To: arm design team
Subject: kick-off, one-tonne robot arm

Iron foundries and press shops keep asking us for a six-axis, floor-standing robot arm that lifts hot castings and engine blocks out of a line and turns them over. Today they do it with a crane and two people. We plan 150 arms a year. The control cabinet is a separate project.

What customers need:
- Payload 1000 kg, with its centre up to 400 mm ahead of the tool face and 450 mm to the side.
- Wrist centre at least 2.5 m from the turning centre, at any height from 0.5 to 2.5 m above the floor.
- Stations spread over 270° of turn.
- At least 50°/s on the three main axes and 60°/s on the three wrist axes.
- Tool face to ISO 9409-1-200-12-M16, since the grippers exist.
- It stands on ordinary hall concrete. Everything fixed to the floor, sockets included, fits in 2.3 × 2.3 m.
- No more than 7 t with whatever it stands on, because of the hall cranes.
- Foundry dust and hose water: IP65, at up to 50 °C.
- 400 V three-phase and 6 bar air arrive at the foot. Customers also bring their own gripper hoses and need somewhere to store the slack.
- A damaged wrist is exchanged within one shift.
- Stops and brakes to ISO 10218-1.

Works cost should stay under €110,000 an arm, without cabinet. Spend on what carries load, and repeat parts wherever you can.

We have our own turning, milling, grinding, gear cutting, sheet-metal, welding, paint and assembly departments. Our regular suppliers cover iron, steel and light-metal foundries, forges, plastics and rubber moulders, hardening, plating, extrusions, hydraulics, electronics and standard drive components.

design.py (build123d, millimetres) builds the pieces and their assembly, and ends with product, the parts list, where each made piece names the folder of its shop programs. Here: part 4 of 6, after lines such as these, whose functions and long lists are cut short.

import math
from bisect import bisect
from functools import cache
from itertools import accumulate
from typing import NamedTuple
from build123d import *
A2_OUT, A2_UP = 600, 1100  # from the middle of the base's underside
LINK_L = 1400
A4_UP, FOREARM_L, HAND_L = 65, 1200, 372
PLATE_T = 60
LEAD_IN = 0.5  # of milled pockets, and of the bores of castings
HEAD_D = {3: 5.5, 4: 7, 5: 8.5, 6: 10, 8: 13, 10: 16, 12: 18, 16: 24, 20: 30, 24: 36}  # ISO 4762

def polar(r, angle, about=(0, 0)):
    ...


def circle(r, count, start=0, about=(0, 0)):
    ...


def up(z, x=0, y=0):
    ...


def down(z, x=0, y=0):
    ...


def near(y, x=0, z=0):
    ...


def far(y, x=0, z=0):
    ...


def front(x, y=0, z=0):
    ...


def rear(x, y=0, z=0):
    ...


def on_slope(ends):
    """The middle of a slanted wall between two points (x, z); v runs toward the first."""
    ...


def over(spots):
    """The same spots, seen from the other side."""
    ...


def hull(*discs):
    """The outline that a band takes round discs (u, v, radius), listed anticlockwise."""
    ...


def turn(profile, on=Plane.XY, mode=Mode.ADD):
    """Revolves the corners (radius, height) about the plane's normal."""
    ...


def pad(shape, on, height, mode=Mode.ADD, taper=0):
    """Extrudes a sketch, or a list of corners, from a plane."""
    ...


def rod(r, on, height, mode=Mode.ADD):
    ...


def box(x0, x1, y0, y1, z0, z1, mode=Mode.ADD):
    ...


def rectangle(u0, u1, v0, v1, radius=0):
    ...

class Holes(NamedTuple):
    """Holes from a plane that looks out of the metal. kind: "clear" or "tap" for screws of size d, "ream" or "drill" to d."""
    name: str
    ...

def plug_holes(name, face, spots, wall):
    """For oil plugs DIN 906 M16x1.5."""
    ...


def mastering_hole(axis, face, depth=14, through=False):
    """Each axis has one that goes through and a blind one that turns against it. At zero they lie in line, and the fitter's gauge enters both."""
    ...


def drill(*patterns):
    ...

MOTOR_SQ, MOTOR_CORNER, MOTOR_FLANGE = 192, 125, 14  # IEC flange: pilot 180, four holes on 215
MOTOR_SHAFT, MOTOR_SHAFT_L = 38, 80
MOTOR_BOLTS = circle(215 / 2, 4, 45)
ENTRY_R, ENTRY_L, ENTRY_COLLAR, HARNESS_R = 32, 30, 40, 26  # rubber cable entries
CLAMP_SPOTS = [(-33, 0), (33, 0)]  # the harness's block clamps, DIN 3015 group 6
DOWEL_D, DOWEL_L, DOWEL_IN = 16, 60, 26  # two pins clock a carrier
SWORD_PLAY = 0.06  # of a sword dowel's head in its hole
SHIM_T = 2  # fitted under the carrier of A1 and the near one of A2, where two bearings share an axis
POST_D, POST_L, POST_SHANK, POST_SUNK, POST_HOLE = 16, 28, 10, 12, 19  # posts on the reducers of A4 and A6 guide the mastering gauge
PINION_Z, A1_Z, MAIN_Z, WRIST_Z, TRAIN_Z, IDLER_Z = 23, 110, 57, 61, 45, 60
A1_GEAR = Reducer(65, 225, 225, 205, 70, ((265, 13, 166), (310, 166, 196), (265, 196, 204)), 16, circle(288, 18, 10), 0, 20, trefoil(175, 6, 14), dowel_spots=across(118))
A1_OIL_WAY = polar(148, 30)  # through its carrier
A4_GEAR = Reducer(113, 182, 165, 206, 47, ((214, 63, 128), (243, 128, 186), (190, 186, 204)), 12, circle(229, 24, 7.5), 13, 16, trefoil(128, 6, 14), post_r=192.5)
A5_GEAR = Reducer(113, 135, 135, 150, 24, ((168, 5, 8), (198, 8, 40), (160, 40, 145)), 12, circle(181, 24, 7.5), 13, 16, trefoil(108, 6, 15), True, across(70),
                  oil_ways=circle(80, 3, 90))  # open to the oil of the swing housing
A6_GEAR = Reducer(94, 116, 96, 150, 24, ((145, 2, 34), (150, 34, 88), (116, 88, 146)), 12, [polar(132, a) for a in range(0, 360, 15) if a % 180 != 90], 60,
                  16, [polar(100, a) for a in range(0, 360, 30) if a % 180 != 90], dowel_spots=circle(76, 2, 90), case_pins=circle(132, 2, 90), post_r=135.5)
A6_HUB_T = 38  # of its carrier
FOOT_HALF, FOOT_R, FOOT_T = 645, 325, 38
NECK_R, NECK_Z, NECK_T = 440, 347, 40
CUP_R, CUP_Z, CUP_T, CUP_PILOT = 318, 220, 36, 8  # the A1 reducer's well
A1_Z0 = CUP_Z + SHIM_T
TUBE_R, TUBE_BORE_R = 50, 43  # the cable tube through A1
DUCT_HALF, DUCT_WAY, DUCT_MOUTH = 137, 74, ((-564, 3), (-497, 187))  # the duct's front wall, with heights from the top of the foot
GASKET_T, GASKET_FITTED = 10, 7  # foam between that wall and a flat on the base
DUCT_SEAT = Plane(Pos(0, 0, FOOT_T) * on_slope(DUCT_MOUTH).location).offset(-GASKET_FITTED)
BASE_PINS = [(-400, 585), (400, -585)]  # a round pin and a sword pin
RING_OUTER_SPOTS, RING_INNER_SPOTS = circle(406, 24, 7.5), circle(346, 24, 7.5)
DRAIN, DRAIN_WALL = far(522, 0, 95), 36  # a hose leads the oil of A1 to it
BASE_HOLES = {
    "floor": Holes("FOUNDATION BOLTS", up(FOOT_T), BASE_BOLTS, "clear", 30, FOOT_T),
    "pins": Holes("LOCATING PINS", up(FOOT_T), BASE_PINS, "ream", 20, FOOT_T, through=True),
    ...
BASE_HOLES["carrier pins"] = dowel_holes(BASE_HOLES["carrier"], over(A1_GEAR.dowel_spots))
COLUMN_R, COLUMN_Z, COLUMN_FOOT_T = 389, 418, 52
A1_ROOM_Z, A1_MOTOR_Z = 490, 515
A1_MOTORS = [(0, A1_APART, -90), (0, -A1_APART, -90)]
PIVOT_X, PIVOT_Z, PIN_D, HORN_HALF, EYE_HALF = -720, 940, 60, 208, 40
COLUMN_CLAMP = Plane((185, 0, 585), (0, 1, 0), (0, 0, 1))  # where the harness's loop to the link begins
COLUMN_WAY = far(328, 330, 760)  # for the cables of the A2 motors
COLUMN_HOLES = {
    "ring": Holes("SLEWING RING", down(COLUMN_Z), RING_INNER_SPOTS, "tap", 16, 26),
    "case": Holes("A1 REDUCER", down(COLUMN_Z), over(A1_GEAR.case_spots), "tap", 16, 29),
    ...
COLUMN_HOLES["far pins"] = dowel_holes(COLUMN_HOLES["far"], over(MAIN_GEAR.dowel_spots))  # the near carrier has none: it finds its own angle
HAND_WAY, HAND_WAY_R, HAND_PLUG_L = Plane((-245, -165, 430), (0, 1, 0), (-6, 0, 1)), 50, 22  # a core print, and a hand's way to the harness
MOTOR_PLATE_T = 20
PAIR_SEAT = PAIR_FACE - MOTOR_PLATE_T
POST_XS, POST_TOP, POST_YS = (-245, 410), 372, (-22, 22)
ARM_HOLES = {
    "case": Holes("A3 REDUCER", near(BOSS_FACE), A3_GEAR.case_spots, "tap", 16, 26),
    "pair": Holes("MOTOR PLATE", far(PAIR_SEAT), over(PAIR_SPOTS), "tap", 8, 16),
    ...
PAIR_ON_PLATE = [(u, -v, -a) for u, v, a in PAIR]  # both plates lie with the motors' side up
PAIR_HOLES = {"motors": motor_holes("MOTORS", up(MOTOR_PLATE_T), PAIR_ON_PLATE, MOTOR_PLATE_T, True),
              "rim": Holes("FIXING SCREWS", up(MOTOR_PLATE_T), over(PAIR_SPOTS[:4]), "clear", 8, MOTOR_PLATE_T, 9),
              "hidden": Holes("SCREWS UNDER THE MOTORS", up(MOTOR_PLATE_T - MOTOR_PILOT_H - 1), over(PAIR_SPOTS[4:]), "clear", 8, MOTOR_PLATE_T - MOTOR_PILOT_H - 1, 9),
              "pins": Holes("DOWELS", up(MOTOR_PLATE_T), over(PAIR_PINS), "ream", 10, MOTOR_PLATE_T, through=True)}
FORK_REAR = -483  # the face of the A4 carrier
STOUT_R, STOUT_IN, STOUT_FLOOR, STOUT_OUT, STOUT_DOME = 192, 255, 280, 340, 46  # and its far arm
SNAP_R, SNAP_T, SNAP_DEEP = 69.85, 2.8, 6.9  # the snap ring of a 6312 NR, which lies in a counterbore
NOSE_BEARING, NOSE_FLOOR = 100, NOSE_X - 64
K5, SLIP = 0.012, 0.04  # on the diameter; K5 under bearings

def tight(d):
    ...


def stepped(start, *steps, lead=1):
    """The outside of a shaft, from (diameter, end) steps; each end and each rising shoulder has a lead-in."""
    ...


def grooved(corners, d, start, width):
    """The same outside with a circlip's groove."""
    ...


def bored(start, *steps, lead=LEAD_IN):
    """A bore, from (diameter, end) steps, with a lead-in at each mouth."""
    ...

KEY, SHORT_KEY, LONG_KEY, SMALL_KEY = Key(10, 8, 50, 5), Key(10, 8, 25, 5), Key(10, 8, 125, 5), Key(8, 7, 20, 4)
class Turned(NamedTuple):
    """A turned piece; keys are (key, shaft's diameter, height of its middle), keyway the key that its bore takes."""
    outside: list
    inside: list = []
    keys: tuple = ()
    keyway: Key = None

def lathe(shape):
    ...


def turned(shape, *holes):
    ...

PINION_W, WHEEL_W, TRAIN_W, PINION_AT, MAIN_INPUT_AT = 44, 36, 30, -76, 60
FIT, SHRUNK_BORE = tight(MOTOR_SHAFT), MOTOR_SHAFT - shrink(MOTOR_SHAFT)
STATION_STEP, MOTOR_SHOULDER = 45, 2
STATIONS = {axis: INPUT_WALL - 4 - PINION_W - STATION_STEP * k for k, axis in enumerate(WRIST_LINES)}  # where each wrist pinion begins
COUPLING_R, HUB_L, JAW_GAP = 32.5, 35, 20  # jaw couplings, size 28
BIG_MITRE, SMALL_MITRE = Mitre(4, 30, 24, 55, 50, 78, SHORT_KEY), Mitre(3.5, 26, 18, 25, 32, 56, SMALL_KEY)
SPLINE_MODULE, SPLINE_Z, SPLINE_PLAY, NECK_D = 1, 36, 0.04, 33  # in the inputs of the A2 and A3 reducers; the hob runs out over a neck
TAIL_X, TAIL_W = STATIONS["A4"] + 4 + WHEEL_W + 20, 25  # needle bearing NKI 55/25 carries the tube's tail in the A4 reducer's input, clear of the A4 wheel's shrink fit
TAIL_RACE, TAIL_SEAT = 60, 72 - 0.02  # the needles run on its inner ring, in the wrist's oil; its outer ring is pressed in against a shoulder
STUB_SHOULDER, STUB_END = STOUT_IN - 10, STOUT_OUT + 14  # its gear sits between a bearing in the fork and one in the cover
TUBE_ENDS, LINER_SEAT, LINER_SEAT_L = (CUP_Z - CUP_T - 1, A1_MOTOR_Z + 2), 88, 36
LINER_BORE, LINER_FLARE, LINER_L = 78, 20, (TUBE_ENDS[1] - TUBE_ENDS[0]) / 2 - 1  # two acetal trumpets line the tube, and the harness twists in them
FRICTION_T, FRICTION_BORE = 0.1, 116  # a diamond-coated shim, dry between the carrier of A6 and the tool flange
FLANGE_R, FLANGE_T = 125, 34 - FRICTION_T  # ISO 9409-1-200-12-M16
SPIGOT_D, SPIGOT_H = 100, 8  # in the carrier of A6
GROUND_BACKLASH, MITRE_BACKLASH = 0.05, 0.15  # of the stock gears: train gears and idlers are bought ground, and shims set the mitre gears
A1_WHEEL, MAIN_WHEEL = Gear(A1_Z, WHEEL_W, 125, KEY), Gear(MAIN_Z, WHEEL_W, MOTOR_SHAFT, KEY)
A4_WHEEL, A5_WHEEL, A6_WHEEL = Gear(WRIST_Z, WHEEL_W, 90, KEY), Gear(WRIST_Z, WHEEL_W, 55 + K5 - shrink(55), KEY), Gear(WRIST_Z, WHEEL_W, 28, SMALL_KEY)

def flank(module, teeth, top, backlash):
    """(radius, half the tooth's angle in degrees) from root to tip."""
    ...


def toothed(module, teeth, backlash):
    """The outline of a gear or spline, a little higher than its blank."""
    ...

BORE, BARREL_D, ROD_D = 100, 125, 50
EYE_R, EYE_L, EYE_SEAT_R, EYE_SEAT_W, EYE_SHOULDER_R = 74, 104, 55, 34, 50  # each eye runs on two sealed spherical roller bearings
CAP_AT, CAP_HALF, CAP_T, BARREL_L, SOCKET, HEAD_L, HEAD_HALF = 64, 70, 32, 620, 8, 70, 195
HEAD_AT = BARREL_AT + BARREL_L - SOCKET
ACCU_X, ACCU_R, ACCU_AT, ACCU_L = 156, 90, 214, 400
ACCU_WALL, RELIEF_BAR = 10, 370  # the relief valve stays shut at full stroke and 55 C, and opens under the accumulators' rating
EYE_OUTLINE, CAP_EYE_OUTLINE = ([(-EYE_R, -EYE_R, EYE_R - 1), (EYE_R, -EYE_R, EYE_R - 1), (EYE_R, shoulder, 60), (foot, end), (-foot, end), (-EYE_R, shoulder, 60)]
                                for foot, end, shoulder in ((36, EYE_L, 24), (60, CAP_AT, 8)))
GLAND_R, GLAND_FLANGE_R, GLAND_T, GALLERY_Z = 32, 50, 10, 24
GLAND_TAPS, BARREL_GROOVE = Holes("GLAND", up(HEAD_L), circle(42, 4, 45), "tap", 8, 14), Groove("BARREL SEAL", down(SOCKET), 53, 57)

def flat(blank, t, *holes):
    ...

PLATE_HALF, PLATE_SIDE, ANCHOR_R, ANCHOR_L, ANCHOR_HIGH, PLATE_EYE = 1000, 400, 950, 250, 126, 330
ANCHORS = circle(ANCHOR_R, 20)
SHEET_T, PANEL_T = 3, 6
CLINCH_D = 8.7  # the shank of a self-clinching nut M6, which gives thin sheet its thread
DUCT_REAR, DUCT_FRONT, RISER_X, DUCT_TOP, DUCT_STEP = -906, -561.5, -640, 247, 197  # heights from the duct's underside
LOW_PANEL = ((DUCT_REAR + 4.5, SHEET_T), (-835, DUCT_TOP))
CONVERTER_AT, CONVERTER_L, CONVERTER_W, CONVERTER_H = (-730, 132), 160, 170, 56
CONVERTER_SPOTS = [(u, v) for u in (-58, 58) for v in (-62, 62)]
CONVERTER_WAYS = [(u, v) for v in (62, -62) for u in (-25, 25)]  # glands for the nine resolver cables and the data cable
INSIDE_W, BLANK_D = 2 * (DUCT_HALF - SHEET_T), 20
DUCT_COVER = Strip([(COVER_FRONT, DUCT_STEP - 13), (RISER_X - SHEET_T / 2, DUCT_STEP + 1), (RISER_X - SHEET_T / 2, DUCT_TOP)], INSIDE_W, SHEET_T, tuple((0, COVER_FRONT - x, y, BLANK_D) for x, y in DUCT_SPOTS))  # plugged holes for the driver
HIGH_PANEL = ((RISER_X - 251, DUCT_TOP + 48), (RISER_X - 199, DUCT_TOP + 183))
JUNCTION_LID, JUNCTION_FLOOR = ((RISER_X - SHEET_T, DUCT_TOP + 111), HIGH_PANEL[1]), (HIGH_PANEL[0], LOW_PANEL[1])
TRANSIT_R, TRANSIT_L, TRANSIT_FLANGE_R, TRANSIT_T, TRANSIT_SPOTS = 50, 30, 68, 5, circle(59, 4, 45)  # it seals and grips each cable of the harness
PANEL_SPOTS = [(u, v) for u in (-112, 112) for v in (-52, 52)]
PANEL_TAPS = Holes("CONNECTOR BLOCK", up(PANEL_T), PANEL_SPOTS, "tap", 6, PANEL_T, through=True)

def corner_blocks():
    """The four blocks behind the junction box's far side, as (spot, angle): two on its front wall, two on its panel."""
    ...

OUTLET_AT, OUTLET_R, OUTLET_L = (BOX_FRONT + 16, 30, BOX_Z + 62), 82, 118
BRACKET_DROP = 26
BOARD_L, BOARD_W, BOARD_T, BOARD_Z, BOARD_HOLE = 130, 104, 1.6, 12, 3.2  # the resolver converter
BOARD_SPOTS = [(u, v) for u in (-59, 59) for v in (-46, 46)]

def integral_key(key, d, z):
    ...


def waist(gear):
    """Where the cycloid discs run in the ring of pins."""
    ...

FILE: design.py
def reducer_case(gear):
    (low, high), bore, first, last = waist(gear), gear.carrier_r + 0.1, gear.steps[0][1], gear.steps[-1][2]
    mouth = [(gear.hub_r + 0.1, first), (gear.hub_r + 0.1, A6_HUB_T + 0.1), (bore, A6_HUB_T + 0.1)] if gear is A6_GEAR else [(bore, first)]
    outside = [corner for r, z0, z1 in gear.steps for corner in ((r, z0), (r, z1))]
    cover = [(bore, last - 3), (gear.bore_r, last - 3), (gear.bore_r, last)] if gear.covered else [(bore, last)]
    with BuildPart() as case:
        lathe(Turned([*outside[:-2], (outside[-2][0] - 0.02, outside[-2][1]), (outside[-1][0] - 0.02, last - 1), (outside[-1][0] - 1, last)], [*mouth, (bore, low), (bore - 9, low), (bore - 9, high), (bore, high), *cover]))
        drill(case_holes(gear), Holes("DOWELS", up(gear.steps[1][2]), gear.case_pins, "ream", 10, 18), post_hole(gear), *oil_ports(gear),
              Holes("OIL WAYS", up(last), gear.oil_ways, "drill", 40, 3, through=True))
    return case.part


def post_hole(gear):
    return Holes("GAUGE POST", down(gear.steps[0][1]), over([(0, gear.post_r)] if gear.post_r else []), "ream", POST_SHANK, POST_SUNK + 2)


def oil_ports(gear):
    """To fill and drain it where it stands."""
    r, low, high = gear.steps[1]
    return [plug_holes("OIL PORT", Plane(Rot(0, 0, angle) * front(r, 0, (low + high) / 2).location), [(0, 0)], r - gear.carrier_r) for angle in gear.oil_ports]


def case_holes(gear):
    start = gear.steps[0][1] if gear.steps[0][0] > math.hypot(*gear.case_spots[0]) else gear.steps[1][1]
    return Holes("CASE", down(start), gear.case_spots, "clear", gear.case_screw, gear.steps[1][2] - start, gear.sunk)


def carrier_holes(gear):
    if gear is A4_GEAR:
        return Holes("CARRIER", up(gear.length), gear.carrier_spots, "clear", gear.carrier_screw, gear.length, gear.length - 96)
    return Holes("CARRIER", down(0), over(gear.carrier_spots), "tap", gear.carrier_screw, 26 if gear is A6_GEAR else 40)


def carrier_dowel_holes(gear):
    return Holes("DOWELS", down(0), over(gear.dowel_spots), "ream", DOWEL_D, DOWEL_IN + 4)


def reducer_carrier(gear):
    (low, high), r, middle = waist(gear), gear.carrier_r, sum(waist(gear)) / 2
    hub = [(gear.hub_r - 1, 0), (gear.hub_r, 1)] + ([(gear.hub_r, top := A6_HUB_T if gear is A6_GEAR else gear.steps[0][1] - 1), (r, top)] if gear.hub_r > r else [])
    discs = [(r, low - 0.1), (r - 9.1, low - 0.1), (r - 9.1, middle - 1), (r - 16, middle - 1), (r - 16, middle + 1), (r - 9.1, middle + 1), (r - 9.1, high + 0.1), (r, high + 0.1)]
    end = gear.steps[-1][2] - 4 if gear.covered else gear.length
    with BuildPart() as carrier:
        lathe(Turned([*hub, *discs, (r, end)], bored(0, *[(SPIGOT_D, SPIGOT_H + 1)] * (gear is A6_GEAR), (2 * gear.bore_r, middle - 10), (2 * gear.bore_r + 10, middle + 10), (2 * gear.bore_r, end))))
        for spot in circle((gear.bore_r + r) / 2, 3, 30):  # the ends of the crankshafts
            turn([(0.13 * r, -5), (0.19 * r, -5), (0.19 * r, 1), (0.13 * r, 1)], up(end, *spot), Mode.SUBTRACT)
        drill(carrier_holes(gear), carrier_dowel_holes(gear), Holes("OIL WAY", up(end), [A1_OIL_WAY] * (gear is A1_GEAR), "drill", 14, end, through=True))
        if gear is A4_GEAR:
            drill(mastering_hole("A4", far(gear.hub_r, 0, gear.steps[0][1] - POST_HOLE)))
    return carrier.part


def reducer_input(gear, start, after=(), bore=(), wheel=None, **more):
    """The sun gear's shaft, with the steps that stand out of the unit; wheel: the seat of a gear that is keyed to it."""
    middle, d = sum(waist(gear)) / 2, 2 * gear.bore_r - 0.1
    with BuildPart() as shaft:
        lathe(Turned(stepped(start, (d, middle - 9.9), (d + 9.8, middle + 9.9), (d, gear.length), *after), bored(start, *bore) if bore else [], **more))
        if wheel:
            integral_key(SHORT_KEY, wheel.bore, after[-1][1] - wheel.width / 2)
    return shaft.part


A1_WHEEL_AT, A4_WHEEL_AT = A1_MOTOR_Z + PINION_AT + 4 - A1_Z0, FORK_REAR - STATIONS["A4"] - 4 - WHEEL_W
A6_FACE = HAND_L - (FLANGE_T + FRICTION_T)
A6_INPUT_KEY = SMALL_MITRE.keyed(A6_FACE, -1)


def make_a1_input():
    end = A1_WHEEL_AT + WHEEL_W
    return reducer_input(A1_GEAR, 12, ((136, A1_WHEEL_AT), (tight(A1_WHEEL.bore), end)), [(2 * TUBE_R + 4, end)], A1_WHEEL)


def splined_input(gear):
    with BuildPart() as shaft:
        add(reducer_input(gear, MAIN_INPUT_AT, bore=[(NECK_D + 1.2, gear.length)]))
        pad(toothed(SPLINE_MODULE, SPLINE_Z, 0), up(0), gear.length + 1, Mode.SUBTRACT)
    return shaft.part


def make_a4_input():
    end = A4_WHEEL_AT + WHEEL_W
    return reducer_input(A4_GEAR, 20, ((93, A4_WHEEL_AT), (tight(A4_WHEEL.bore), end)), [(66, FORK_REAR - TAIL_X - TAIL_W), (TAIL_SEAT, FORK_REAR - TAIL_X + 1), (73, end)], A4_WHEEL)


def make_a5_input():
    return reducer_input(A5_GEAR, STOUT_IN - STUB_SHOULDER, bore=[(25, A5_GEAR.length)], keyway=SMALL_KEY)


def make_a6_input():
    return reducer_input(A6_GEAR, 20, ((47, A6_FACE - NOSE_BEARING - 18), (40 + K5, A6_FACE - SMALL_MITRE.shoulder), (tight(25), A6_FACE - SMALL_MITRE.toe)), keys=[A6_INPUT_KEY])


RING_OUT_Z, RING_PARTING = 386, 374  # the slewing ring of A1
RING_TAPS = Holes("BASE", down(NECK_Z), RING_OUTER_SPOTS, "tap", 16, 26)
RING_HOLES = Holes("COLUMN", down(NECK_Z + 4), RING_INNER_SPOTS, "clear", 16, COLUMN_Z - NECK_Z - 4, 17)
RING_PILOT, RING_PILOT_H = A1_GEAR.steps[1][0] + 0.01, 12  # centres the ring on the flange of the A1 reducer


def make_slewing_outer_ring():
    return turned(Turned(stepped(NECK_Z, (2 * NECK_R, RING_OUT_Z), lead=2), [(RING_PARTING + 0.1, z) if not dr else (RING_PARTING + dr, z) for dr, z in ((0, NECK_Z), (0, 356), (12.1, 368), (0, 380), (0, RING_OUT_Z))]), RING_TAPS)


def make_slewing_inner_ring():
    return turned(Turned([(RING_PARTING, NECK_Z + 4), (RING_PARTING, 356), (RING_PARTING + 12, 368), (RING_PARTING, 380), (RING_PARTING, RING_OUT_Z + 2), (COLUMN_R, RING_OUT_Z + 2), (COLUMN_R, COLUMN_Z)],
                         bored(NECK_Z + 4, (2 * CUP_R, COLUMN_Z - RING_PILOT_H), (2 * RING_PILOT, COLUMN_Z), lead=1)), RING_HOLES)


BEARINGS = {"6003": (17, 35, 10, 40), "6004": (20, 42, 12, 70), "6205": (25, 52, 15, 130), "6208": (40, 80, 18, 370), "NKI55": (55, 72, TAIL_W, 255), "6312": (60, 130, 31, 1700), "6312NR": (60, 130, 31, 1750),
            "6020": (100, 150, 24, 1250), "2212": (PIN_D, 2 * EYE_SEAT_R, EYE_SEAT_W, 1300)}  # bore, outside, width, grams


def race(size, play):
    d, outside, w, _ = BEARINGS[size]
    if size == "NKI55":  # needles and cage are one with the outer ring
        return [(TAIL_RACE / 2 + play, 0), (TAIL_RACE / 2 + play, w)]
    r, ball = d / 2 + (outside - d) / 6 + play, (outside - d) / 6
    return [(r, 0), (r, w / 2 - 0.7 * ball), (r + 0.7 * ball, w / 2), (r, w / 2 + 0.7 * ball), (r, w)]


def outer_ring(size):
    _, outside, w, _ = BEARINGS[size]
    corners = stepped(0, (outside, w), lead=min(1, w / 18))
    return turned(Turned(grooved(corners, 2 * SNAP_R, SNAP_DEEP - SNAP_T, SNAP_T) if size.endswith("NR") else corners, race(size, 0.03)))


def inner_ring(size):
    return turned(Turned(race(size, 0), bored(0, (BEARINGS[size][0], BEARINGS[size][2]))))


SHIM_RINGS = {25: 35, 30: 42, 55: 68}  # bore and outside


def ring(bore, outside, width):
    return turned(Turned([(outside / 2, 0), (outside / 2, width)], [(bore / 2, 0), (bore / 2, width)]))


NEEDLE_BEARING_BORE = 30  # shaft diameter, inside the needles
NEEDLE_BEARING_OD = 37  # outside diameter, once pressed in
NEEDLE_BEARING_L = 20  # width
NEEDLE_BEARING_NEEDLE = 2.5  # needle diameter
NEEDLE_BEARING_N = 31  # needles
NEEDLE_BEARING_WALL = 1.0  # cup wall


def make_needle_bearing_cup():
    with BuildPart() as cup:
        Cylinder(NEEDLE_BEARING_OD / 2, NEEDLE_BEARING_L)
        fillet(cup.edges().filter_by(GeomType.CIRCLE), 0.8 * NEEDLE_BEARING_WALL)  # drawn and rolled over
        Cylinder(NEEDLE_BEARING_OD / 2 - NEEDLE_BEARING_WALL, NEEDLE_BEARING_L - 2 * NEEDLE_BEARING_WALL, mode=Mode.SUBTRACT)
        Cylinder(NEEDLE_BEARING_BORE / 2 + 0.2 * NEEDLE_BEARING_NEEDLE, NEEDLE_BEARING_L, mode=Mode.SUBTRACT)  # the lips keep the cage in
    return Pos(0, 0, NEEDLE_BEARING_L / 2) * cup.part


def make_needle_bearing_needles():
    middle, room = (NEEDLE_BEARING_BORE + NEEDLE_BEARING_NEEDLE) / 2, NEEDLE_BEARING_L - 2 * NEEDLE_BEARING_WALL
    with BuildPart() as needles:
        Cylinder(middle + 0.25 * NEEDLE_BEARING_NEEDLE, room - 0.2)  # the cage
        Cylinder(middle - 0.2 * NEEDLE_BEARING_NEEDLE, room, mode=Mode.SUBTRACT)
        with PolarLocations(middle, NEEDLE_BEARING_N):
            Cylinder(NEEDLE_BEARING_NEEDLE / 2 - 0.01, room - 0.4 * NEEDLE_BEARING_NEEDLE - 0.6)
    return Pos(0, 0, NEEDLE_BEARING_L / 2) * needles.part


def shaft_seal(d, outside, w):
    r, wide = d / 2, outside / 2
    return turned(Turned([(wide, 0), (wide, w), (wide - 2, w), (wide - 2, 0.3 * w), (r + 2.5, 0.3 * w), (r + 2.5, 0.95 * w)], [(r + 1.5, 0), (r, 0.72 * w), (r + 1.5, 0.95 * w)]))


def circlip(groove, outside, t):
    with BuildPart() as clip:
        add(ring(groove, outside, t))
        box(0, outside, -1.5, 1.5, -1, t + 1, Mode.SUBTRACT)
    return clip.part


def jaws(r0, r1, height, count, start, span):
    for k in range(count):
        revolve(Rot(0, 0, start + 360 * k / count - span / 2) * near(0).location * rectangle(r0, r1, 0, height), Axis.Z, span)


def make_coupling_hub():
    with BuildPart() as hub:
        lathe(Turned(stepped(-HUB_L, (2 * COUPLING_R, 0), lead=LEAD_IN), bored(-HUB_L, (SHRUNK_BORE, 0)), keyway=KEY))
        jaws(23, COUPLING_R - 0.5, JAW_GAP - 2.5, 4, 22.5, 25)
    return hub.part


def make_coupling_spider():
    """A little larger than the room between the jaws, so that it has no play."""
    with BuildPart() as spider:
        add(ring(30, 46.2, JAW_GAP))
        jaws(22, COUPLING_R - 1, JAW_GAP, 8, 0, 20.4)
    return spider.part


def mitre_gear(mitre):
    """A straight mitre gear with its apex at the origin."""
    module, teeth, face, bore, toe, back, key = mitre
    r, s = module * teeth / 2, math.sqrt(0.5)
    inner, virtual = 1 - face * s / r, teeth * math.sqrt(2)
    heel = lambda rise, scale=1: ((r + rise * s) * scale, (r - rise * s) * scale)
    side = flank(module, virtual, 1.4, MITRE_BACKLASH)
    gap = [polar(radius, way * (180 / virtual - a)) for way, points in ((1, side), (-1, side[::-1])) for radius, a in points]
    corners = [Vector(heel(u - r / s)[0], v, heel(u - r / s)[1]) for u, v in gap]
    with BuildPart() as gear:
        lathe(Turned([(heel(-1.6 * module, inner)[0] - 3, toe), heel(-1.6 * module, inner), heel(module, inner), heel(module), heel(-2.2 * module), (heel(-2.2 * module)[0] - 4, back)], bored(toe, (bore, back)), keyway=key))
        space = Solid.make_loft([Wire.make_polygon([c * scale for c in corners]) for scale in (inner - 0.04, 1.04)], True)
        add([Rot(0, 0, 360 * (k + 0.5) / teeth) * space for k in range(teeth)], mode=Mode.SUBTRACT)
    return gear.part


# ---------------------------------------------------------------- bought: fasteners and fittings
SOCKET_AF = {3: 2.5, 4: 3, 5: 4, 6: 5, 8: 6, 10: 8, 12: 10, 16: 14, 20: 17, 24: 19}


def hexagon(across):
    return circle(across / math.sqrt(3), 6)


def shank(d, length):
    return [(0, -length), (d / 2 - 0.6, -length), (d / 2, 0.6 - length), (d / 2, 0)]


def cap_screw(d, length):
    with BuildPart() as screw:
        turn([*shank(d, length), (HEAD_D[d] / 2, 0), (HEAD_D[d] / 2, 0.9 * d), (0.44 * HEAD_D[d], d), (0, d)])
        pad(hexagon(SOCKET_AF[d]), up(0.45 * d), d, Mode.SUBTRACT)
    return screw.part


def hex_head(across, height, z=0):
    with BuildPart(mode=Mode.PRIVATE) as head:
        pad(hexagon(across), up(z), height)
        turn([(0, z), (0.6 * across, z), (0.6 * across, z + height - 0.07 * across), (0.48 * across, z + height), (0, z + height)], mode=Mode.INTERSECT)
    add(head.part)


def hex_bolt(d, length, across, height):
    with BuildPart() as bolt:
        turn([*shank(d, length), (0, 0)])
        hex_head(across, height)
    return bolt.part


def flange_nut():
    with BuildPart() as nut:
        turn([(0, 0), (17.25, 0), (17.25, 2.4), (12, 5), (0, 5)])
        hex_head(24, 16)
        rod(8, up(-1), 18, Mode.SUBTRACT)
    return nut.part


def hex_nut(d, across, height):
    with BuildPart() as nut:
        hex_head(across, height)
        rod(d / 2, up(-1), height + 2, Mode.SUBTRACT)
    return nut.part


def stud(d, length):
    return turned(Turned(shank(d, length)[1:]))


def make_anchor():
    """Its cones hold in the resin."""
    cones = [corner for k in range(4) for corner in ((8, 12 + 16 * k - ANCHOR_L), (8, 15 + 16 * k - ANCHOR_L), (5.5, 27 + 16 * k - ANCHOR_L))]
    return turned(Turned([(2, -ANCHOR_L), *cones, (8, 76 - ANCHOR_L), (8, -1), (7, 0)]))


def dowel(d, length):
    return turned(Turned(stepped(0, (d, length), lead=d / 10)))


PULLER = Holes("PULLER", up(DOWEL_L), [(0, 0)], "tap", 8, 16)


def make_carrier_dowel():
    return turned(Turned(stepped(0, (DOWEL_D + K5, DOWEL_L), lead=1.6)), PULLER)


def sword_flats(d, start, end):
    """Four flats leave two narrow lands, which bear along y and give room along x."""
    with BuildPart(mode=Mode.PRIVATE) as flats:
        rod(d, up(start), end - start)
        pad([(0.4 * d, 0), (d / 20, d / 2), (-d / 20, d / 2), (-0.4 * d, 0), (-d / 20, -d / 2), (d / 20, -d / 2)], up(start), end - start, Mode.SUBTRACT)
    return flats.part


def make_sword_dowel(d=10, shank=14, length=30):
    with BuildPart() as pin:
        lathe(Turned(stepped(0, (d + K5, shank), (d - SWORD_PLAY, length), lead=d / 10)))
        add(sword_flats(d, shank, length), mode=Mode.SUBTRACT)
    return pin.part


def make_carrier_sword_dowel():
    with BuildPart() as pin:
        lathe(Turned(stepped(0, (DOWEL_D - SWORD_PLAY, DOWEL_IN), (DOWEL_D + K5, DOWEL_L), lead=DOWEL_D / 10)))
        add(sword_flats(DOWEL_D, 0, DOWEL_IN), mode=Mode.SUBTRACT)
        drill(PULLER)
    return pin.part


def spring_pin(d, length, wall):
    """ISO 8752, as it sits in its hole, with the slot along y."""
    with BuildPart() as pin:
        turn([(d / 2 - wall, 0), ((d - wall) / 2, 0), (d / 2, wall), (d / 2, length - wall), ((d - wall) / 2, length), (d / 2 - wall, length)])
        box(-0.3 * wall, 0.3 * wall, 0, d, 0, length, Mode.SUBTRACT)
    return pin.part


def parallel_key(key):
    with BuildPart() as piece:
        integral_key(key, 2 * key.depth, 0)
    return piece.part


def screw_plug(d, collar, length, across):
    with BuildPart() as plug:
        turn([*shank(d, length), (collar / 2, 0), (collar / 2, 3.5), (collar / 2 - 0.5, 4), (0, 4)])
        pad(hexagon(across), up(-3.5), 8, Mode.SUBTRACT)
    return plug.part


def flush_plug(d, length):
    with BuildPart() as plug:
        turn([*shank(d, length), (0, 0)])
        pad(hexagon(d / 2), down(0), length / 2, Mode.SUBTRACT)
    return plug.part


def fitting(d, length, across, height, body_d, top, bore=0):
    """A screwed-in body with a hexagon."""
    with BuildPart() as body:
        turn([*shank(d, length), (body_d / 2, 0), (body_d / 2, top, 2), (0, top)])
        hex_head(across, height)
        if bore:
            rod(bore / 2, up(-length - 1), length + top + 2, Mode.SUBTRACT)
    return body.part


def o_ring(bore, cord):
    with BuildPart() as seal:
        Torus((bore + cord) / 2, cord / 2)
    return seal.part

def make_clinch_nut():
    return turned(Turned([(CLINCH_D / 2, -0.9), (CLINCH_D / 2, 0), (5.5, 0), (5.5, 4)], [(3, -0.9), (3, 4)]))


def make_blanking_plug():
    r = BLANK_D / 2
    return turned(Turned([(r + 2.5, -SHEET_T - 2), (r + 2.5, -SHEET_T), (r, -SHEET_T), (r, 0), (r + 2.5, 0), (r + 2.5, 2)]))


def make_cable_entry():
    return turned(Turned([(ENTRY_R - 1, -ENTRY_L), (ENTRY_R + 0.5, 4 - ENTRY_L), (ENTRY_R + 0.5, 0), (ENTRY_COLLAR, 0), (ENTRY_COLLAR, 4)], bored(-ENTRY_L, (2 * HARNESS_R, 4), lead=3)))


MOTOR_CABLE, RESOLVER_CABLE, AIR_HOSE, EARTH_WIRE = 18, 7, 8, 7
TRANSIT_RINGS, TRANSIT_MIDDLE = {MOTOR_CABLE: 34, RESOLVER_CABLE: 17}, circle(5.5, 3)  # where they pass: the air hose and two earth wires in the middle
TRANSIT_HOLES = Holes("FLANGE", down(-TRANSIT_T), TRANSIT_SPOTS, "clear", 6, TRANSIT_T)


def make_cable_transit():
    ways = [*[(spot, d) for d, r in TRANSIT_RINGS.items() for spot in circle(r, 9, 20)], *zip(TRANSIT_MIDDLE, (AIR_HOSE, EARTH_WIRE, EARTH_WIRE))]
    with BuildPart() as transit:
        turn([(0, 0), (TRANSIT_FLANGE_R, 0), (TRANSIT_FLANGE_R, TRANSIT_T), (TRANSIT_R, TRANSIT_T), (TRANSIT_R, TRANSIT_L, 3), (0, TRANSIT_L)], down(0))
        drill(TRANSIT_HOLES, *[Holes("CABLE", up(0), [spot], "drill", d, TRANSIT_L, through=True) for spot, d in ways])
    return transit.part


def make_hand_plug():
    r = HAND_WAY_R + 1.2  # squeezed by more than the cast hole strays
    return turned(Turned([(r - 2.2, -HAND_PLUG_L), (r, 4 - HAND_PLUG_L), (r, 0), (r + 8, 0), (r + 8, 4)], [(r - 7, -HAND_PLUG_L), (r - 7, 0), (0, 0), (0, 4)]))


LUG_T, LUG_OUT, LUG_H, LOCK_T = 1.5, 14, 20, 0.8


def make_earth_lug():
    with BuildPart() as lug:
        pad(hull((0, 0, 8), (LUG_OUT, 0, 5)), up(0), LUG_T)
        rod(4.5, up(0, LUG_OUT), LUG_H)
        rod(4.2, up(-1), 4, Mode.SUBTRACT)
    return lug.part


SADDLE_H = 66
SADDLE_HOLES = Holes("SCREWS", up(SADDLE_H), CLAMP_SPOTS, "clear", 6, SADDLE_H, 6)


def make_cable_clamp():
    with BuildPart() as clamp:
        pad(rectangle(-43, 43, -15, 15, 3), up(0), SADDLE_H)
        rod(HARNESS_R, far(-16, 0, SADDLE_H / 2), 32, Mode.SUBTRACT)
        drill(SADDLE_HOLES)
    return clamp.part


BUFFERS = {"A1": (56, 62, 12, 20), "A2": (56, 40, 12, 20), "A3": (48, 60, 12, 20), "A5": (30, 25, 8, 10)}  # diameter, height, thread and its length


def buffer(d, height, thread, length):
    return turned(Turned([*shank(thread, length)[1:], (d / 2, 0), (d / 2, height - 4, 3), (d / 2 - 4, height)]))


def make_rod_gland():
    return turned(Turned(stepped(SOCKET + 26, (2 * GLAND_R - SLIP, HEAD_L), (2 * GLAND_FLANGE_R, HEAD_L + GLAND_T)), bored(SOCKET + 26, (ROD_D + 0.06, HEAD_L + GLAND_T))),
                  Holes("FLANGE", up(HEAD_L + GLAND_T), GLAND_TAPS.spots, "clear", 8, GLAND_T))


def make_accumulator():
    nose, tail = ACCU_AT + ACCU_L, ACCU_AT
    with BuildPart() as vessel:
        turn([(0, tail - 52), (11, tail - 52), (11, tail - 8), (20, tail - 8), (20, tail), (ACCU_R, tail, 52), (ACCU_R, nose, 52), (27, nose), (27, HEAD_AT), (15, HEAD_AT), (15, HEAD_AT + 16),
              (7, HEAD_AT + 16), (7, nose - ACCU_WALL), (ACCU_R - ACCU_WALL, nose - ACCU_WALL, 42), (ACCU_R - ACCU_WALL, tail + ACCU_WALL, 42), (0, tail + ACCU_WALL)])
    return vessel.part


def make_pressure_gauge():
    with BuildPart() as gauge:
        turn([*shank(16, 12), (11, 0), (11, 14), (25, 14, 3), (25, 40, 2), (22, 40), (22, 38), (0, 38)])
    return gauge.part


def make_filling_valve():
    with BuildPart() as valve:
        turn([*shank(16, 12), (8, 26), (10, 26), (10, 42, 2), (0, 42)])
        hex_head(22, 10)
    return valve.part


CONNECTOR_H = 106


def make_connector_block():
    """Two Han 24 B bases with their levers, on one housing."""
    with BuildPart() as block:
        pad(rectangle(-124, 124, -64, 64, 10), up(0), 8)
        pad(rectangle(-102, 102, -64, 64, 10), up(8), CONNECTOR_H - 8, taper=2)
        pad(rectangle(-94, 94, -50, 50, 10), up(-1), CONNECTOR_H - 8, Mode.SUBTRACT)
        for u in (-52, 52):
            pad(rectangle(u - 30, u + 30, -60, 60, 6), up(CONNECTOR_H), 30)
            pad(rectangle(u - 22, u + 22, -52, 52, 5), up(CONNECTOR_H + 30), 52)
            pad(rectangle(u - 17, u + 17, -46, 46, 3), up(CONNECTOR_H + 62), 22, Mode.SUBTRACT)
            for v in (-1, 1):
                pad([(v * 36, CONNECTOR_H + 20), (v * 50, CONNECTOR_H + 14), (v * 78, CONNECTOR_H + 74, 6), (v * 62, CONNECTOR_H + 82, 6)], front(u - 36), 72)
        for side, way in ((front, 1), (rear, -1)):  # a blind plug in each end, and the levers' pivots
            turn([(0, 0), (21, 0), (21, 12, 2), (9, 12), (9, 8), (0, 8)], side(way * 96, 0, 56))
            for v in (-42, 42):
                rod(7, side(way * 80, v, CONNECTOR_H + 20), 14)
        drill(Holes("FLANGE", up(8), PANEL_SPOTS, "clear", 6, 8))
    return block.part


CONVERTER_LID_SPOTS = [(u * (CONVERTER_L / 2 - 7), v * (CONVERTER_W / 2 - 7)) for u in (-1, 1) for v in (-1, 1)]
CONVERTER_HOLES = {"wall": Holes("WALL", up(4), CONVERTER_SPOTS, "clear", 6, 4), "glands": Holes("GLANDS", down(0), CONVERTER_WAYS, "tap", 25, 10, through=True, pitch=1.5),
                   "board": Holes("BOARD", up(BOARD_Z), BOARD_SPOTS, "tap", 3, 7), "lid": Holes("LID", up(CONVERTER_H), CONVERTER_LID_SPOTS, "tap", 4, 12)}
CONVERTER_LID_HOLES = Holes("LID", up(4), CONVERTER_LID_SPOTS, "clear", 4, 4)


def make_converter_box():
    with BuildPart() as case:
        pad(rectangle(-CONVERTER_L / 2, CONVERTER_L / 2, -CONVERTER_W / 2, CONVERTER_W / 2, 6), up(0), CONVERTER_H)
        pad(rectangle(3 - CONVERTER_L / 2, CONVERTER_L / 2 - 3, 3 - CONVERTER_W / 2, CONVERTER_W / 2 - 3, 4), up(4), CONVERTER_H, Mode.SUBTRACT)
        for spots, r, top in ((CONVERTER_LID_SPOTS, 6, CONVERTER_H), (BOARD_SPOTS, 3.5, BOARD_Z), (CONVERTER_WAYS, 16, 10)):
            for spot in spots:
                rod(r, up(2, *spot), top - 2)
        drill(*CONVERTER_HOLES.values())
    return case.part


def make_converter_lid():
    return flat(rectangle(-CONVERTER_L / 2, CONVERTER_L / 2, -CONVERTER_W / 2, CONVERTER_W / 2, 6), 4, CONVERTER_LID_HOLES)


REGULATOR_TAPS = Holes("BRACKET", down(0), [(u, 26) for u in (-20, 20)], "tap", 6, 12)


def make_regulator():
    with BuildPart() as unit:
        pad(rectangle(-30, 30, -40, -2, 4), up(0), 42)
        rod(16, far(-2, 0, 21), 8)
        rod(17, up(42, 0, -21), 14)
        drill(REGULATOR_TAPS)
    return unit.part


OUTLET_FOOT = OUTLET_AT[2] - POST_TOP + BRACKET_DROP - 2
OUTLET_TAPS = Holes("FOOT", rear(-OUTLET_FOOT, 0, OUTLET_L / 2), [(v, 0) for v in (-22, 22)], "tap", 8, 19)


def make_hose_outlet():
    """A ball-jointed trumpet; x is up."""
    with BuildPart() as outlet:
        turn([(0, 0), (50, 0), (50, 4), (40, 7), (36, 40), (0, 40)], front(-OUTLET_FOOT, 0, OUTLET_L / 2))
        turn([(0, 0), (OUTLET_R - 4, 0), (OUTLET_R - 4, 8), (OUTLET_R - 20, 22, 10), (OUTLET_R - 14, 36), (OUTLET_R, 38), (OUTLET_R, 80), (OUTLET_R - 14, 82), (OUTLET_R - 20, 96, 10), (OUTLET_R - 4, 110), (OUTLET_R - 4, OUTLET_L), (0, OUTLET_L)])
        box(60, OUTLET_R + 14, -14, 14, 40, 78)
        turn([(0, -1), (OUTLET_R - 12, -1), (44, 30, 20), (44, OUTLET_L - 30, 20), (OUTLET_R - 12, OUTLET_L + 1), (0, OUTLET_L + 1)], mode=Mode.SUBTRACT)
        drill(OUTLET_TAPS)
    return outlet.part


def make_hose_inlet():
    return turned(Turned([(38, -8), (38, -SHEET_T), (32, -SHEET_T), (32, 0), (42, 0), (42, 34, 5), (36, 40)], [(26, -8), (26, 34), (31, 40)]))


# ---------------------------------------------------------------- where the copies go
UP, DOWN, NEAR, FAR, FRONT, REAR = (0, 0, 1), (0, 0, -1), (0, -1, 0), (0, 1, 0), (1, 0, 0), (-1, 0, 0)
FLIP, HALF_TURN = Rot(180, 0, 0), Rot(0, 0, 180)
FLOOR = Pos(0, 0, ANCHOR_L - ANCHOR_HIGH)  # the top of the concrete, in which the anchors stand
GROUND = FLOOR * Pos(0, 0, PLATE_T)
SHOULDER = GROUND * Pos(A2_OUT, 0, A2_UP)
ELBOW = SHOULDER * Pos(0, 0, LINK_L)
WRIST = ELBOW * Pos(FOREARM_L, 0, A4_UP)
TEETH = {"Pinion": PINION_Z, "A1 wheel": A1_Z, "Main wheel": MAIN_Z, "A4 wheel": WRIST_Z, "A5 wheel": WRIST_Z, "A6 wheel": WRIST_Z, "Train gear": TRAIN_Z, "Near idler": TRAIN_Z, "Far idler": IDLER_Z,
         "Large mitre gear": BIG_MITRE.teeth, "Small mitre gear": SMALL_MITRE.teeth}
KEYS = {SHORT_KEY: "Key 10x25", LONG_KEY: "Key 10x125", SMALL_KEY: "Key 8x20"}
COPIES, BODY, PLACE, LINES, JOINTS, COUPLES, JOINS, GROUPS, MOTORS = {}, {}, {}, {}, [], [], [], [], {}


def at(frame, plane):
    return frame * plane.location


def along(z):
    return Pos(0, 0, z)


def put(piece, body, *places):
    """Notes copies of a piece, and gives their names."""
    names = [f"{piece}-{len(COPIES.setdefault(piece, [])) + k + 1}" for k in range(len(places))]
    COPIES[piece] += places
    PLACE.update(zip(names, places))
    BODY.update(dict.fromkeys(names, body))
    return names


def join(how, copies, to):
    JOINS.extend([copy, to[0], how] for copy in copies)
    return copies


def step(copies, way=None, travel=0):
    """way: a direction, or 1 or -1 along the first copy's own axis."""
    if way in (1, -1):
        way = tuple(PLACE[copies[0]].z_axis.direction * way)
    return {"put": copies, "from": way, "travel": travel} if way else {"put": copies}


def sideways(whole, line, sunk=0):
    """The copies of a step one by one, each brought in square to a line before it goes home."""
    outward = lambda spot: (spot - line.position - line.z_axis.direction * line.z_axis.direction.dot(spot - line.position)).normalized()
    return [{"put": [copy], "path": [tuple(Vector(whole["from"]) * (whole["travel"] + sunk)), tuple(outward(PLACE[copy].position) * 600)]} for copy in whole["put"]]


def aside(name, *steps):
    GROUPS.append({"group": name, "steps": list(steps)})
    return ["@" + name]


def screws(body, frame, holes, length, lift=0, d=0):
    return step(put(f"Screw M{d or holes.d}x{length}", body, *[frame * place * along(lift) for place in holes.places]), 1, length + 2)


# A round and a sword dowel locate a piece. Where a pilot or an idler pin's tip centres it, two spring pins clock it, and give to the error in their holes
DOWELS, CARRIER_DOWELS = ("Dowel 10x30", "Sword dowel"), ("Carrier dowel", "Carrier sword dowel")
SPRING_PINS, FLANGE_SPRING_PINS, CARRIER_SPRING_PINS = ([f"Spring pin {size}"] * 2 for size in ("10x30", "16x32", "16x60"))


def pin_pair(pieces, body, frame, holes, z):
    """A sword dowel's lands and a spring pin's slot stand across the line between the two pins."""
    (u0, v0), (u1, v1) = holes.spots
    in_line = Rot(0, 0, math.degrees(math.atan2(v1 - v0, u1 - u0)))
    return [put(piece, body, frame * place * along(z) * in_line)[0] for piece, place in zip(pieces, holes.places)]


def dowels(wall, frame, holes, pieces=DOWELS):
    """Pressed into the blind holes of a wall."""
    return step(join("press", pin_pair(pieces, BODY[wall[0]], frame, holes, 2 - holes.depth), wall), 1, 32)


def carrier_dowels(body, frame, holes, wall, pieces=CARRIER_DOWELS, shim=0):
    """Through a wall into the carrier behind it."""
    return step(join("press", pin_pair(pieces, body, frame, holes, -holes.depth - shim - DOWEL_IN), wall), 1, DOWEL_L + 10)


def oil_plugs(body, frame, *patterns):
    return [step(put("Oil plug", body, *[frame * place for place in holes.places]), 1, 12) for holes in patterns]


def clinched(sheet, *places):
    return step(join("press", put("Clinch nut", BODY[sheet[0]], *places), sheet), 1, 6)


def cable_entry(wall, place):
    return step(join("press", put("Cable entry", BODY[wall[0]], place), wall), 1, ENTRY_L + 5)


def earth(body, frame, holes, turn_by):
    place = frame * holes.places[0]
    return [step(put("Earth lug", body, place * Rot(0, 0, turn_by)), 1, 10), step(put("Lock washer", body, place * along(LUG_T)), 1, 25), screws(body, frame, holes, 12, LUG_T + LOCK_T)]


def cable_clamp(body, place):
    return [step(put("Cable clamp", body, place), 1, 10), screws(body, place, SADDLE_HOLES, 70)]


def shim_ring(gear, mitre, travel=30):
    """Behind a mitre gear; it comes over the shaft's end before key and gear."""
    return step(put(f"Shim ring {mitre.bore}", BODY[gear[0]], PLACE[gear[0]] * along(mitre.back)), -1, travel)


def circlip_60(shaft, place, travel):
    return step(join("snap", put("Circlip 60", BODY[shaft[0]], place * along(0.1)), shaft), 1, travel)


def coupling_hub(shaft, place):
    """Its jaws point along the place's axis."""
    return step(join("press", put("Coupling hub", BODY[shaft[0]], place), shaft), 1, HUB_L + 5)


def plug_in(shaft, place):
    """A hub with its spider."""
    hub = coupling_hub(shaft, place)
    return [hub, step(join("press", put("Coupling spider", BODY[shaft[0]], place), hub["put"]), 1, JAW_GAP)]


def keyed(body, shaft, shape, *which):
    """The keys of a turned shaft."""
    seats = [shape.keys[k] for k in which] or shape.keys
    return [step(put(KEYS[key], body, shaft * Pos(d / 2 - key.depth, 0, z)), tuple(shaft.x_axis.direction), 10) for key, d, z in seats]


def bearing(size, housing, shaft, place):
    return join("press", put(f"Bearing {size} outer ring", BODY[housing[0]], place), housing) + join("press", put(f"Bearing {size} inner ring", BODY[shaft[0]], place), shaft)


def gauge_post(gear, case):
    return step(join("press", put("Gauge post", BODY[case[0]], PLACE[case[0]] * post_hole(gear).places[0]), case), 1, POST_SUNK + 5)


def hinge(body, on, line, joint=None, **more):
    LINES[body] = line
    JOINTS.append({"name": joint or body, "type": "hinge", "on": on, "moves": body, "at": tuple(line.position), "axis": tuple(line.z_axis.direction), **more})
    return line


def geared(body, on, line, piece, seat, mate):
    """Turns a shaft on its line until its gear meshes with mate; gives the shaft's place and the gear."""
    other, own, teeth, mate_teeth = PLACE[mate[0]], line * seat, TEETH[piece], TEETH[mate[0].rpartition("-")[0]]
    touch = ((own * along(1)).position + (other * along(1)).position) / 2
    toward = lambda place: math.degrees(math.atan2((touch - place.position).dot(place.y_axis.direction), (touch - place.position).dot(place.x_axis.direction)))
    same = lambda a, b: math.copysign(1, a.z_axis.direction.cross(touch - a.position).dot(b.z_axis.direction.cross(touch - b.position)))
    behind = toward(other) * mate_teeth / 360 % 1
    shaft = hinge(body, on, own * Rot(0, 0, toward(own) + (0.5 - same(own, other) * behind) * 360 / teeth) * seat.inverse())
    gear = put(piece, body, shaft * seat)
    COUPLES.append({"follows": body, "drive": BODY[mate[0]], "ratio": same(shaft, LINES[BODY[mate[0]]]) * mate_teeth / teeth, "between": gear + mate})
    return shaft, gear


def reducer(name, axis, place, case_on, carrier_on, shaft, ratio, clock=0):
    """The three parts of a reducer, each on its body; clock turns the case."""
    parts = put(f"{name} reducer case", case_on, place * Rot(0, 0, clock)) + put(f"{name} reducer carrier", carrier_on, place) + put(f"{name} reducer input", shaft, place)
    if ratio:
        COUPLES.append({"follows": shaft, "drive": axis, "ratio": ratio, "between": [parts[2], parts[0 if axis in ("A2", "A5") else 1]], "unit": True})
    return parts


def plugged_reducer(name, gear, axis, place, case_on, carrier_on, shaft, ratio):
    """A reducer of A2 or A3 with its screws and oil plugs; one that faces the far side is turned so that its ports lie as the other's do."""
    way = -place.z_axis.direction
    parts = reducer(name, axis, place, case_on, carrier_on, shaft, ratio, 80 if way.Y < 0 else 0)
    return [step(parts, tuple(way), gear.length), screws(case_on, place, case_holes(gear), 40), *oil_plugs(case_on, PLACE[parts[0]], *oil_ports(gear))]


def motor(axis, size, on, place, rotor_body, rotor):
    parts = [put(f"{size} motor {part}", on, place)[0] for part in ("housing", "stator", "brake", "resolver")] + put(f"{size} motor rotor", rotor_body, rotor)
    MOTORS.setdefault(axis, []).append(parts)
    return parts


def motor_screws(on, place):
    return screws(on, place, Holes("FLANGE", up(MOTOR_FLANGE), MOTOR_BOLTS, "clear", 12, MOTOR_FLANGE), 30)


def geared_motor(axis, size, on, place, mate, piece="Pinion", seat=PINION_AT):
    """A motor with a gear on its shaft, built aside; gives the group."""
    name = f"{axis} motor {len(MOTORS.get(axis, [])) + 1}"
    rotor, gear = geared(name, on, place, piece, along(seat), mate)
    parts = motor(axis, size, on, place, name, rotor)
    return aside(name, step(parts), step(put("Short spacer", name, rotor * along(-MOTOR_SHOULDER) * FLIP), 1, 80), step(join("press", gear, parts[4:]), -1, 60))


def motor_pair(axis, on, frame, housing, shaft, wheel, plugs):
    """The motor plate of A2 or A3 with its two motors."""
    face = at(frame, far(PAIR_SEAT))
    steps = [step(bearing("6205", plate := put("Motor plate", on, face), shaft, face), FAR, 20), dowels(housing, frame, ARM_HOLES["pair pins"]), step(plate, FAR, 40),
             screws(on, face, PAIR_HOLES["rim"], 25), screws(on, face, PAIR_HOLES["hidden"], 20)]
    for u, v, angle in PAIR_ON_PLATE:
        place = face * Pos(u, v, MOTOR_PLATE_T) * Rot(0, 0, angle + plugs)
        steps += [step(geared_motor(axis, "Long", on, place, wheel), FAR, 100), motor_screws(on, place)]
    return steps


def buffers(piece, body, frame, *patterns):
    return [step(put(piece, body, *[frame * place for place in holes.places]), 1, 24) for holes in patterns]


def pedestal():
    """Base, A1 and the column with its two motors."""
    hinge("column", "base", GROUND, "A1", range=[-150, 150])
    line = hinge("A1 input", "column", GROUND * along(A1_Z0))
    gear = reducer("A1", "A1", line, "column", "base", "A1 input", -A1_GEAR.ratio)
    wheel = join("press", put("A1 wheel", "A1 input", line * along(A1_WHEEL_AT)), gear[2:])
    column = put("Column", "column", GROUND)
    aside("A1 reducer", step(gear), step(wheel, UP, 40))
    aside("column", step(column), step(["@A1 reducer"], DOWN, 100), screws("column", line, case_holes(A1_GEAR), 55),
          step(put("Slewing outer ring", "base", GROUND) + put("Slewing inner ring", "column", GROUND), DOWN, 220), screws("column", GROUND, RING_HOLES, 70))
    base = put("Base", "base", GROUND)
    tube = join("press", put("Cable tube", "base", GROUND), base)
    liners = [step(join("snap", put("Cable liner", "base", at(GROUND, side(z))), tube), 1, LINER_L + 5) for side, z in zip((down, up), TUBE_ENDS)]
    steps = [step(base), step(tube, UP, 150), liners[0], *earth("base", GROUND, BASE_HOLES["earth"], 180), *connections(),
             step(put("Carrier shim", "base", GROUND * along(CUP_Z)), UP, 320), step(["@column"], UP, 400),
             carrier_dowels("base", GROUND, BASE_HOLES["carrier pins"], base, CARRIER_SPRING_PINS, SHIM_T), screws("base", GROUND, BASE_HOLES["carrier"], 70), screws("base", GROUND, BASE_HOLES["ring"], 65),
             *[step(put("Hose nipple", "base", GROUND * place), 1, 14) for place in (BASE_HOLES["oil way"].places[0], DRAIN.location * along(-DRAIN_WALL) * FLIP)], *oil_plugs("base", GROUND, BASE_HOLES["drain"]),
             step(join("press", put("Tube seal", "column", at(GROUND, down(A1_MOTOR_Z - 1))), column), UP, 40), *oil_plugs("column", GROUND, COLUMN_HOLES["fill"]), cable_entry(column, at(GROUND, COLUMN_WAY))]
    for x, y, angle in A1_MOTORS:
        place = GROUND * Pos(x, y, A1_MOTOR_Z) * Rot(0, 0, angle)
        steps += [{"put": geared_motor("A1", "Short", "column", place, wheel), "path": [(0, 0, MOTOR_SHAFT_L + 3), (0, -y, 0), (0, 0, 900)]}, {"put": motor_screws("column", place)["put"], "path": [(0, 0, 340), (0, -y, 0), (0, 0, 900)]}]
    steps += [liners[1], *cable_clamp("column", at(GROUND, COLUMN_CLAMP)), *buffers("A1 buffer", "column", GROUND, COLUMN_HOLES["near stop"], COLUMN_HOLES["far stop"]), *buffers("A2 buffer", "column", GROUND, COLUMN_HOLES["back stop"])]
    return aside("pedestal", *steps)


def connections():
    """The cable duct with its connectors and the resolver converter."""
    frame = GROUND * along(FOOT_T)
    duct, junction = put("Duct", "base", frame), put("Junction box", "base", at(frame, Plane((RISER_X, 0, DUCT_TOP), UP, REAR)))
    panels = put("Low panel", "base", at(frame, on_slope(LOW_PANEL))), put("High panel", "base", at(frame, on_slope(HIGH_PANEL)))
    inside = at(PLACE[junction[0]], near(DUCT_HALF - SHEET_T))
    blocks = put("Corner block", "base", *[inside * Pos(*spot) * Rot(0, 0, angle) for spot, angle in corner_blocks()])
    floor, lid, mouth = (put(name, "base", at(frame, on_slope(ends))) for name, ends in (("Junction floor", JUNCTION_FLOOR), ("Junction lid", JUNCTION_LID), ("Duct front", DUCT_MOUTH)))
    side, cover, wall = put("Duct side", "base", at(frame, near(DUCT_HALF))), put("Duct cover", "base", at(frame, near(0))), PLACE[mouth[0]]
    aside("junction box", step(junction), step(join("weld", panels[1], junction), 1, 20), step(join("weld", floor, junction), FAR, 280),
          step(join("weld", lid, junction), FAR, 280), step(join("weld", blocks[:2], junction) + join("weld", blocks[2:], panels[1]), FAR, 30))
    for copies, to in ((junction, duct), (floor + lid, panels[1]), (floor, panels[0]), (junction + mouth, cover), (panels[0] + mouth + cover, side)):
        join("weld", copies, to)
    aside("duct front", step(mouth), clinched(mouth, *[wall * Pos(*spot, SHEET_T) for spot in TRANSIT_SPOTS]))
    join("weld", mouth, duct)
    converter = at(frame, near(-DUCT_HALF, *CONVERTER_AT))
    steps = [step(duct), clinched(duct, *[converter * Pos(u, v, -SHEET_T) * FLIP for u, v in CONVERTER_SPOTS]),
             step(join("weld", side, duct), FAR, 20), step(join("weld", panels[0], duct), 1, 20), step(["@duct front"], FRONT, 80), step(join("weld", cover, duct), UP, 80), step(["@junction box"], UP, 20),
             step(put("Cable transit", "base", wall), -1, 20), screws("base", wall, TRANSIT_HOLES, 12), step(join("glue", put("Duct gasket", "base", wall * along(-GASKET_T)), mouth), -1, TRANSIT_L + 5)]
    for panel in panels:
        place = PLACE[panel[0]] * along(PANEL_T)
        steps += [step(put("Connector block", "base", place), 1, 20), screws("base", PLACE[panel[0]], PANEL_TAPS, 16, 8)]
    steps += [step(put("Junction side", "base", inside * along(-SHEET_T)), FAR, 20), step(put("Screw M6x12", "base", *[PLACE[block] * along(-SHEET_T) * FLIP for block in blocks]), 1, 14)]
    aside("converter box", step(put("Converter box", "base", converter)), step(put("Cable gland", "base", *[converter * place for place in CONVERTER_HOLES["glands"].places]), 1, 10))
    steps += [step(["@converter box"], NEAR, 40), screws("base", converter, CONVERTER_HOLES["wall"], 12), step(put("Converter board", "base", converter * along(BOARD_Z)), NEAR, 60),
              screws("base", converter, CONVERTER_HOLES["board"], 8, BOARD_T), step(put("Converter lid", "base", converter * along(CONVERTER_H)), NEAR, 20), screws("base", converter, CONVERTER_HOLES["lid"], 12, 4)]
    blanks = put("Blanking plug", "base", *[at(at(frame, near(0)), DUCT_COVER.spot(*hole[:3])) for hole in DUCT_COVER.holes])
    return [step(aside("duct", *steps), tuple(DUCT_SEAT.z_dir), 120), screws("base", GROUND, BASE_HOLES["duct"], 16, SHEET_T), step(join("snap", blanks, ["Duct cover-1"]), -1, 10)]


def foundation():
    plate, wings = put("Floor plate", "base", FLOOR), put("Floor wing", "base", FLOOR, FLOOR * HALF_TURN)
    steps = [step(plate), step(join("weld", wings, plate), UP, 70), step(put("Anchor", "base", *[FLOOR * Pos(x, y, ANCHOR_HIGH) for x, y in ANCHORS]), UP, 200),
             step(put("Anchor nut", "base", *[GROUND * Pos(x, y) for x, y in ANCHORS]), UP, 80)]
    pins = [put(name, "base", GROUND * Pos(x, y) * Rot(0, 0, math.degrees(math.atan2(y, x))))[0] for name, (x, y) in zip(("Locating pin", "Sword pin"), BASE_PINS)]
    steps += [step(join("press", pins, plate), UP, 40), step(pedestal(), UP, 100)]
    heads = [GROUND * place for place in BASE_HOLES["floor"].places]
    return [*steps, *sideways(step(put("Base washer", "base", *heads), UP, 100), GROUND), *sideways(step(put("Base bolt", "base", *[place * along(4) for place in heads]), UP, 95), GROUND)]
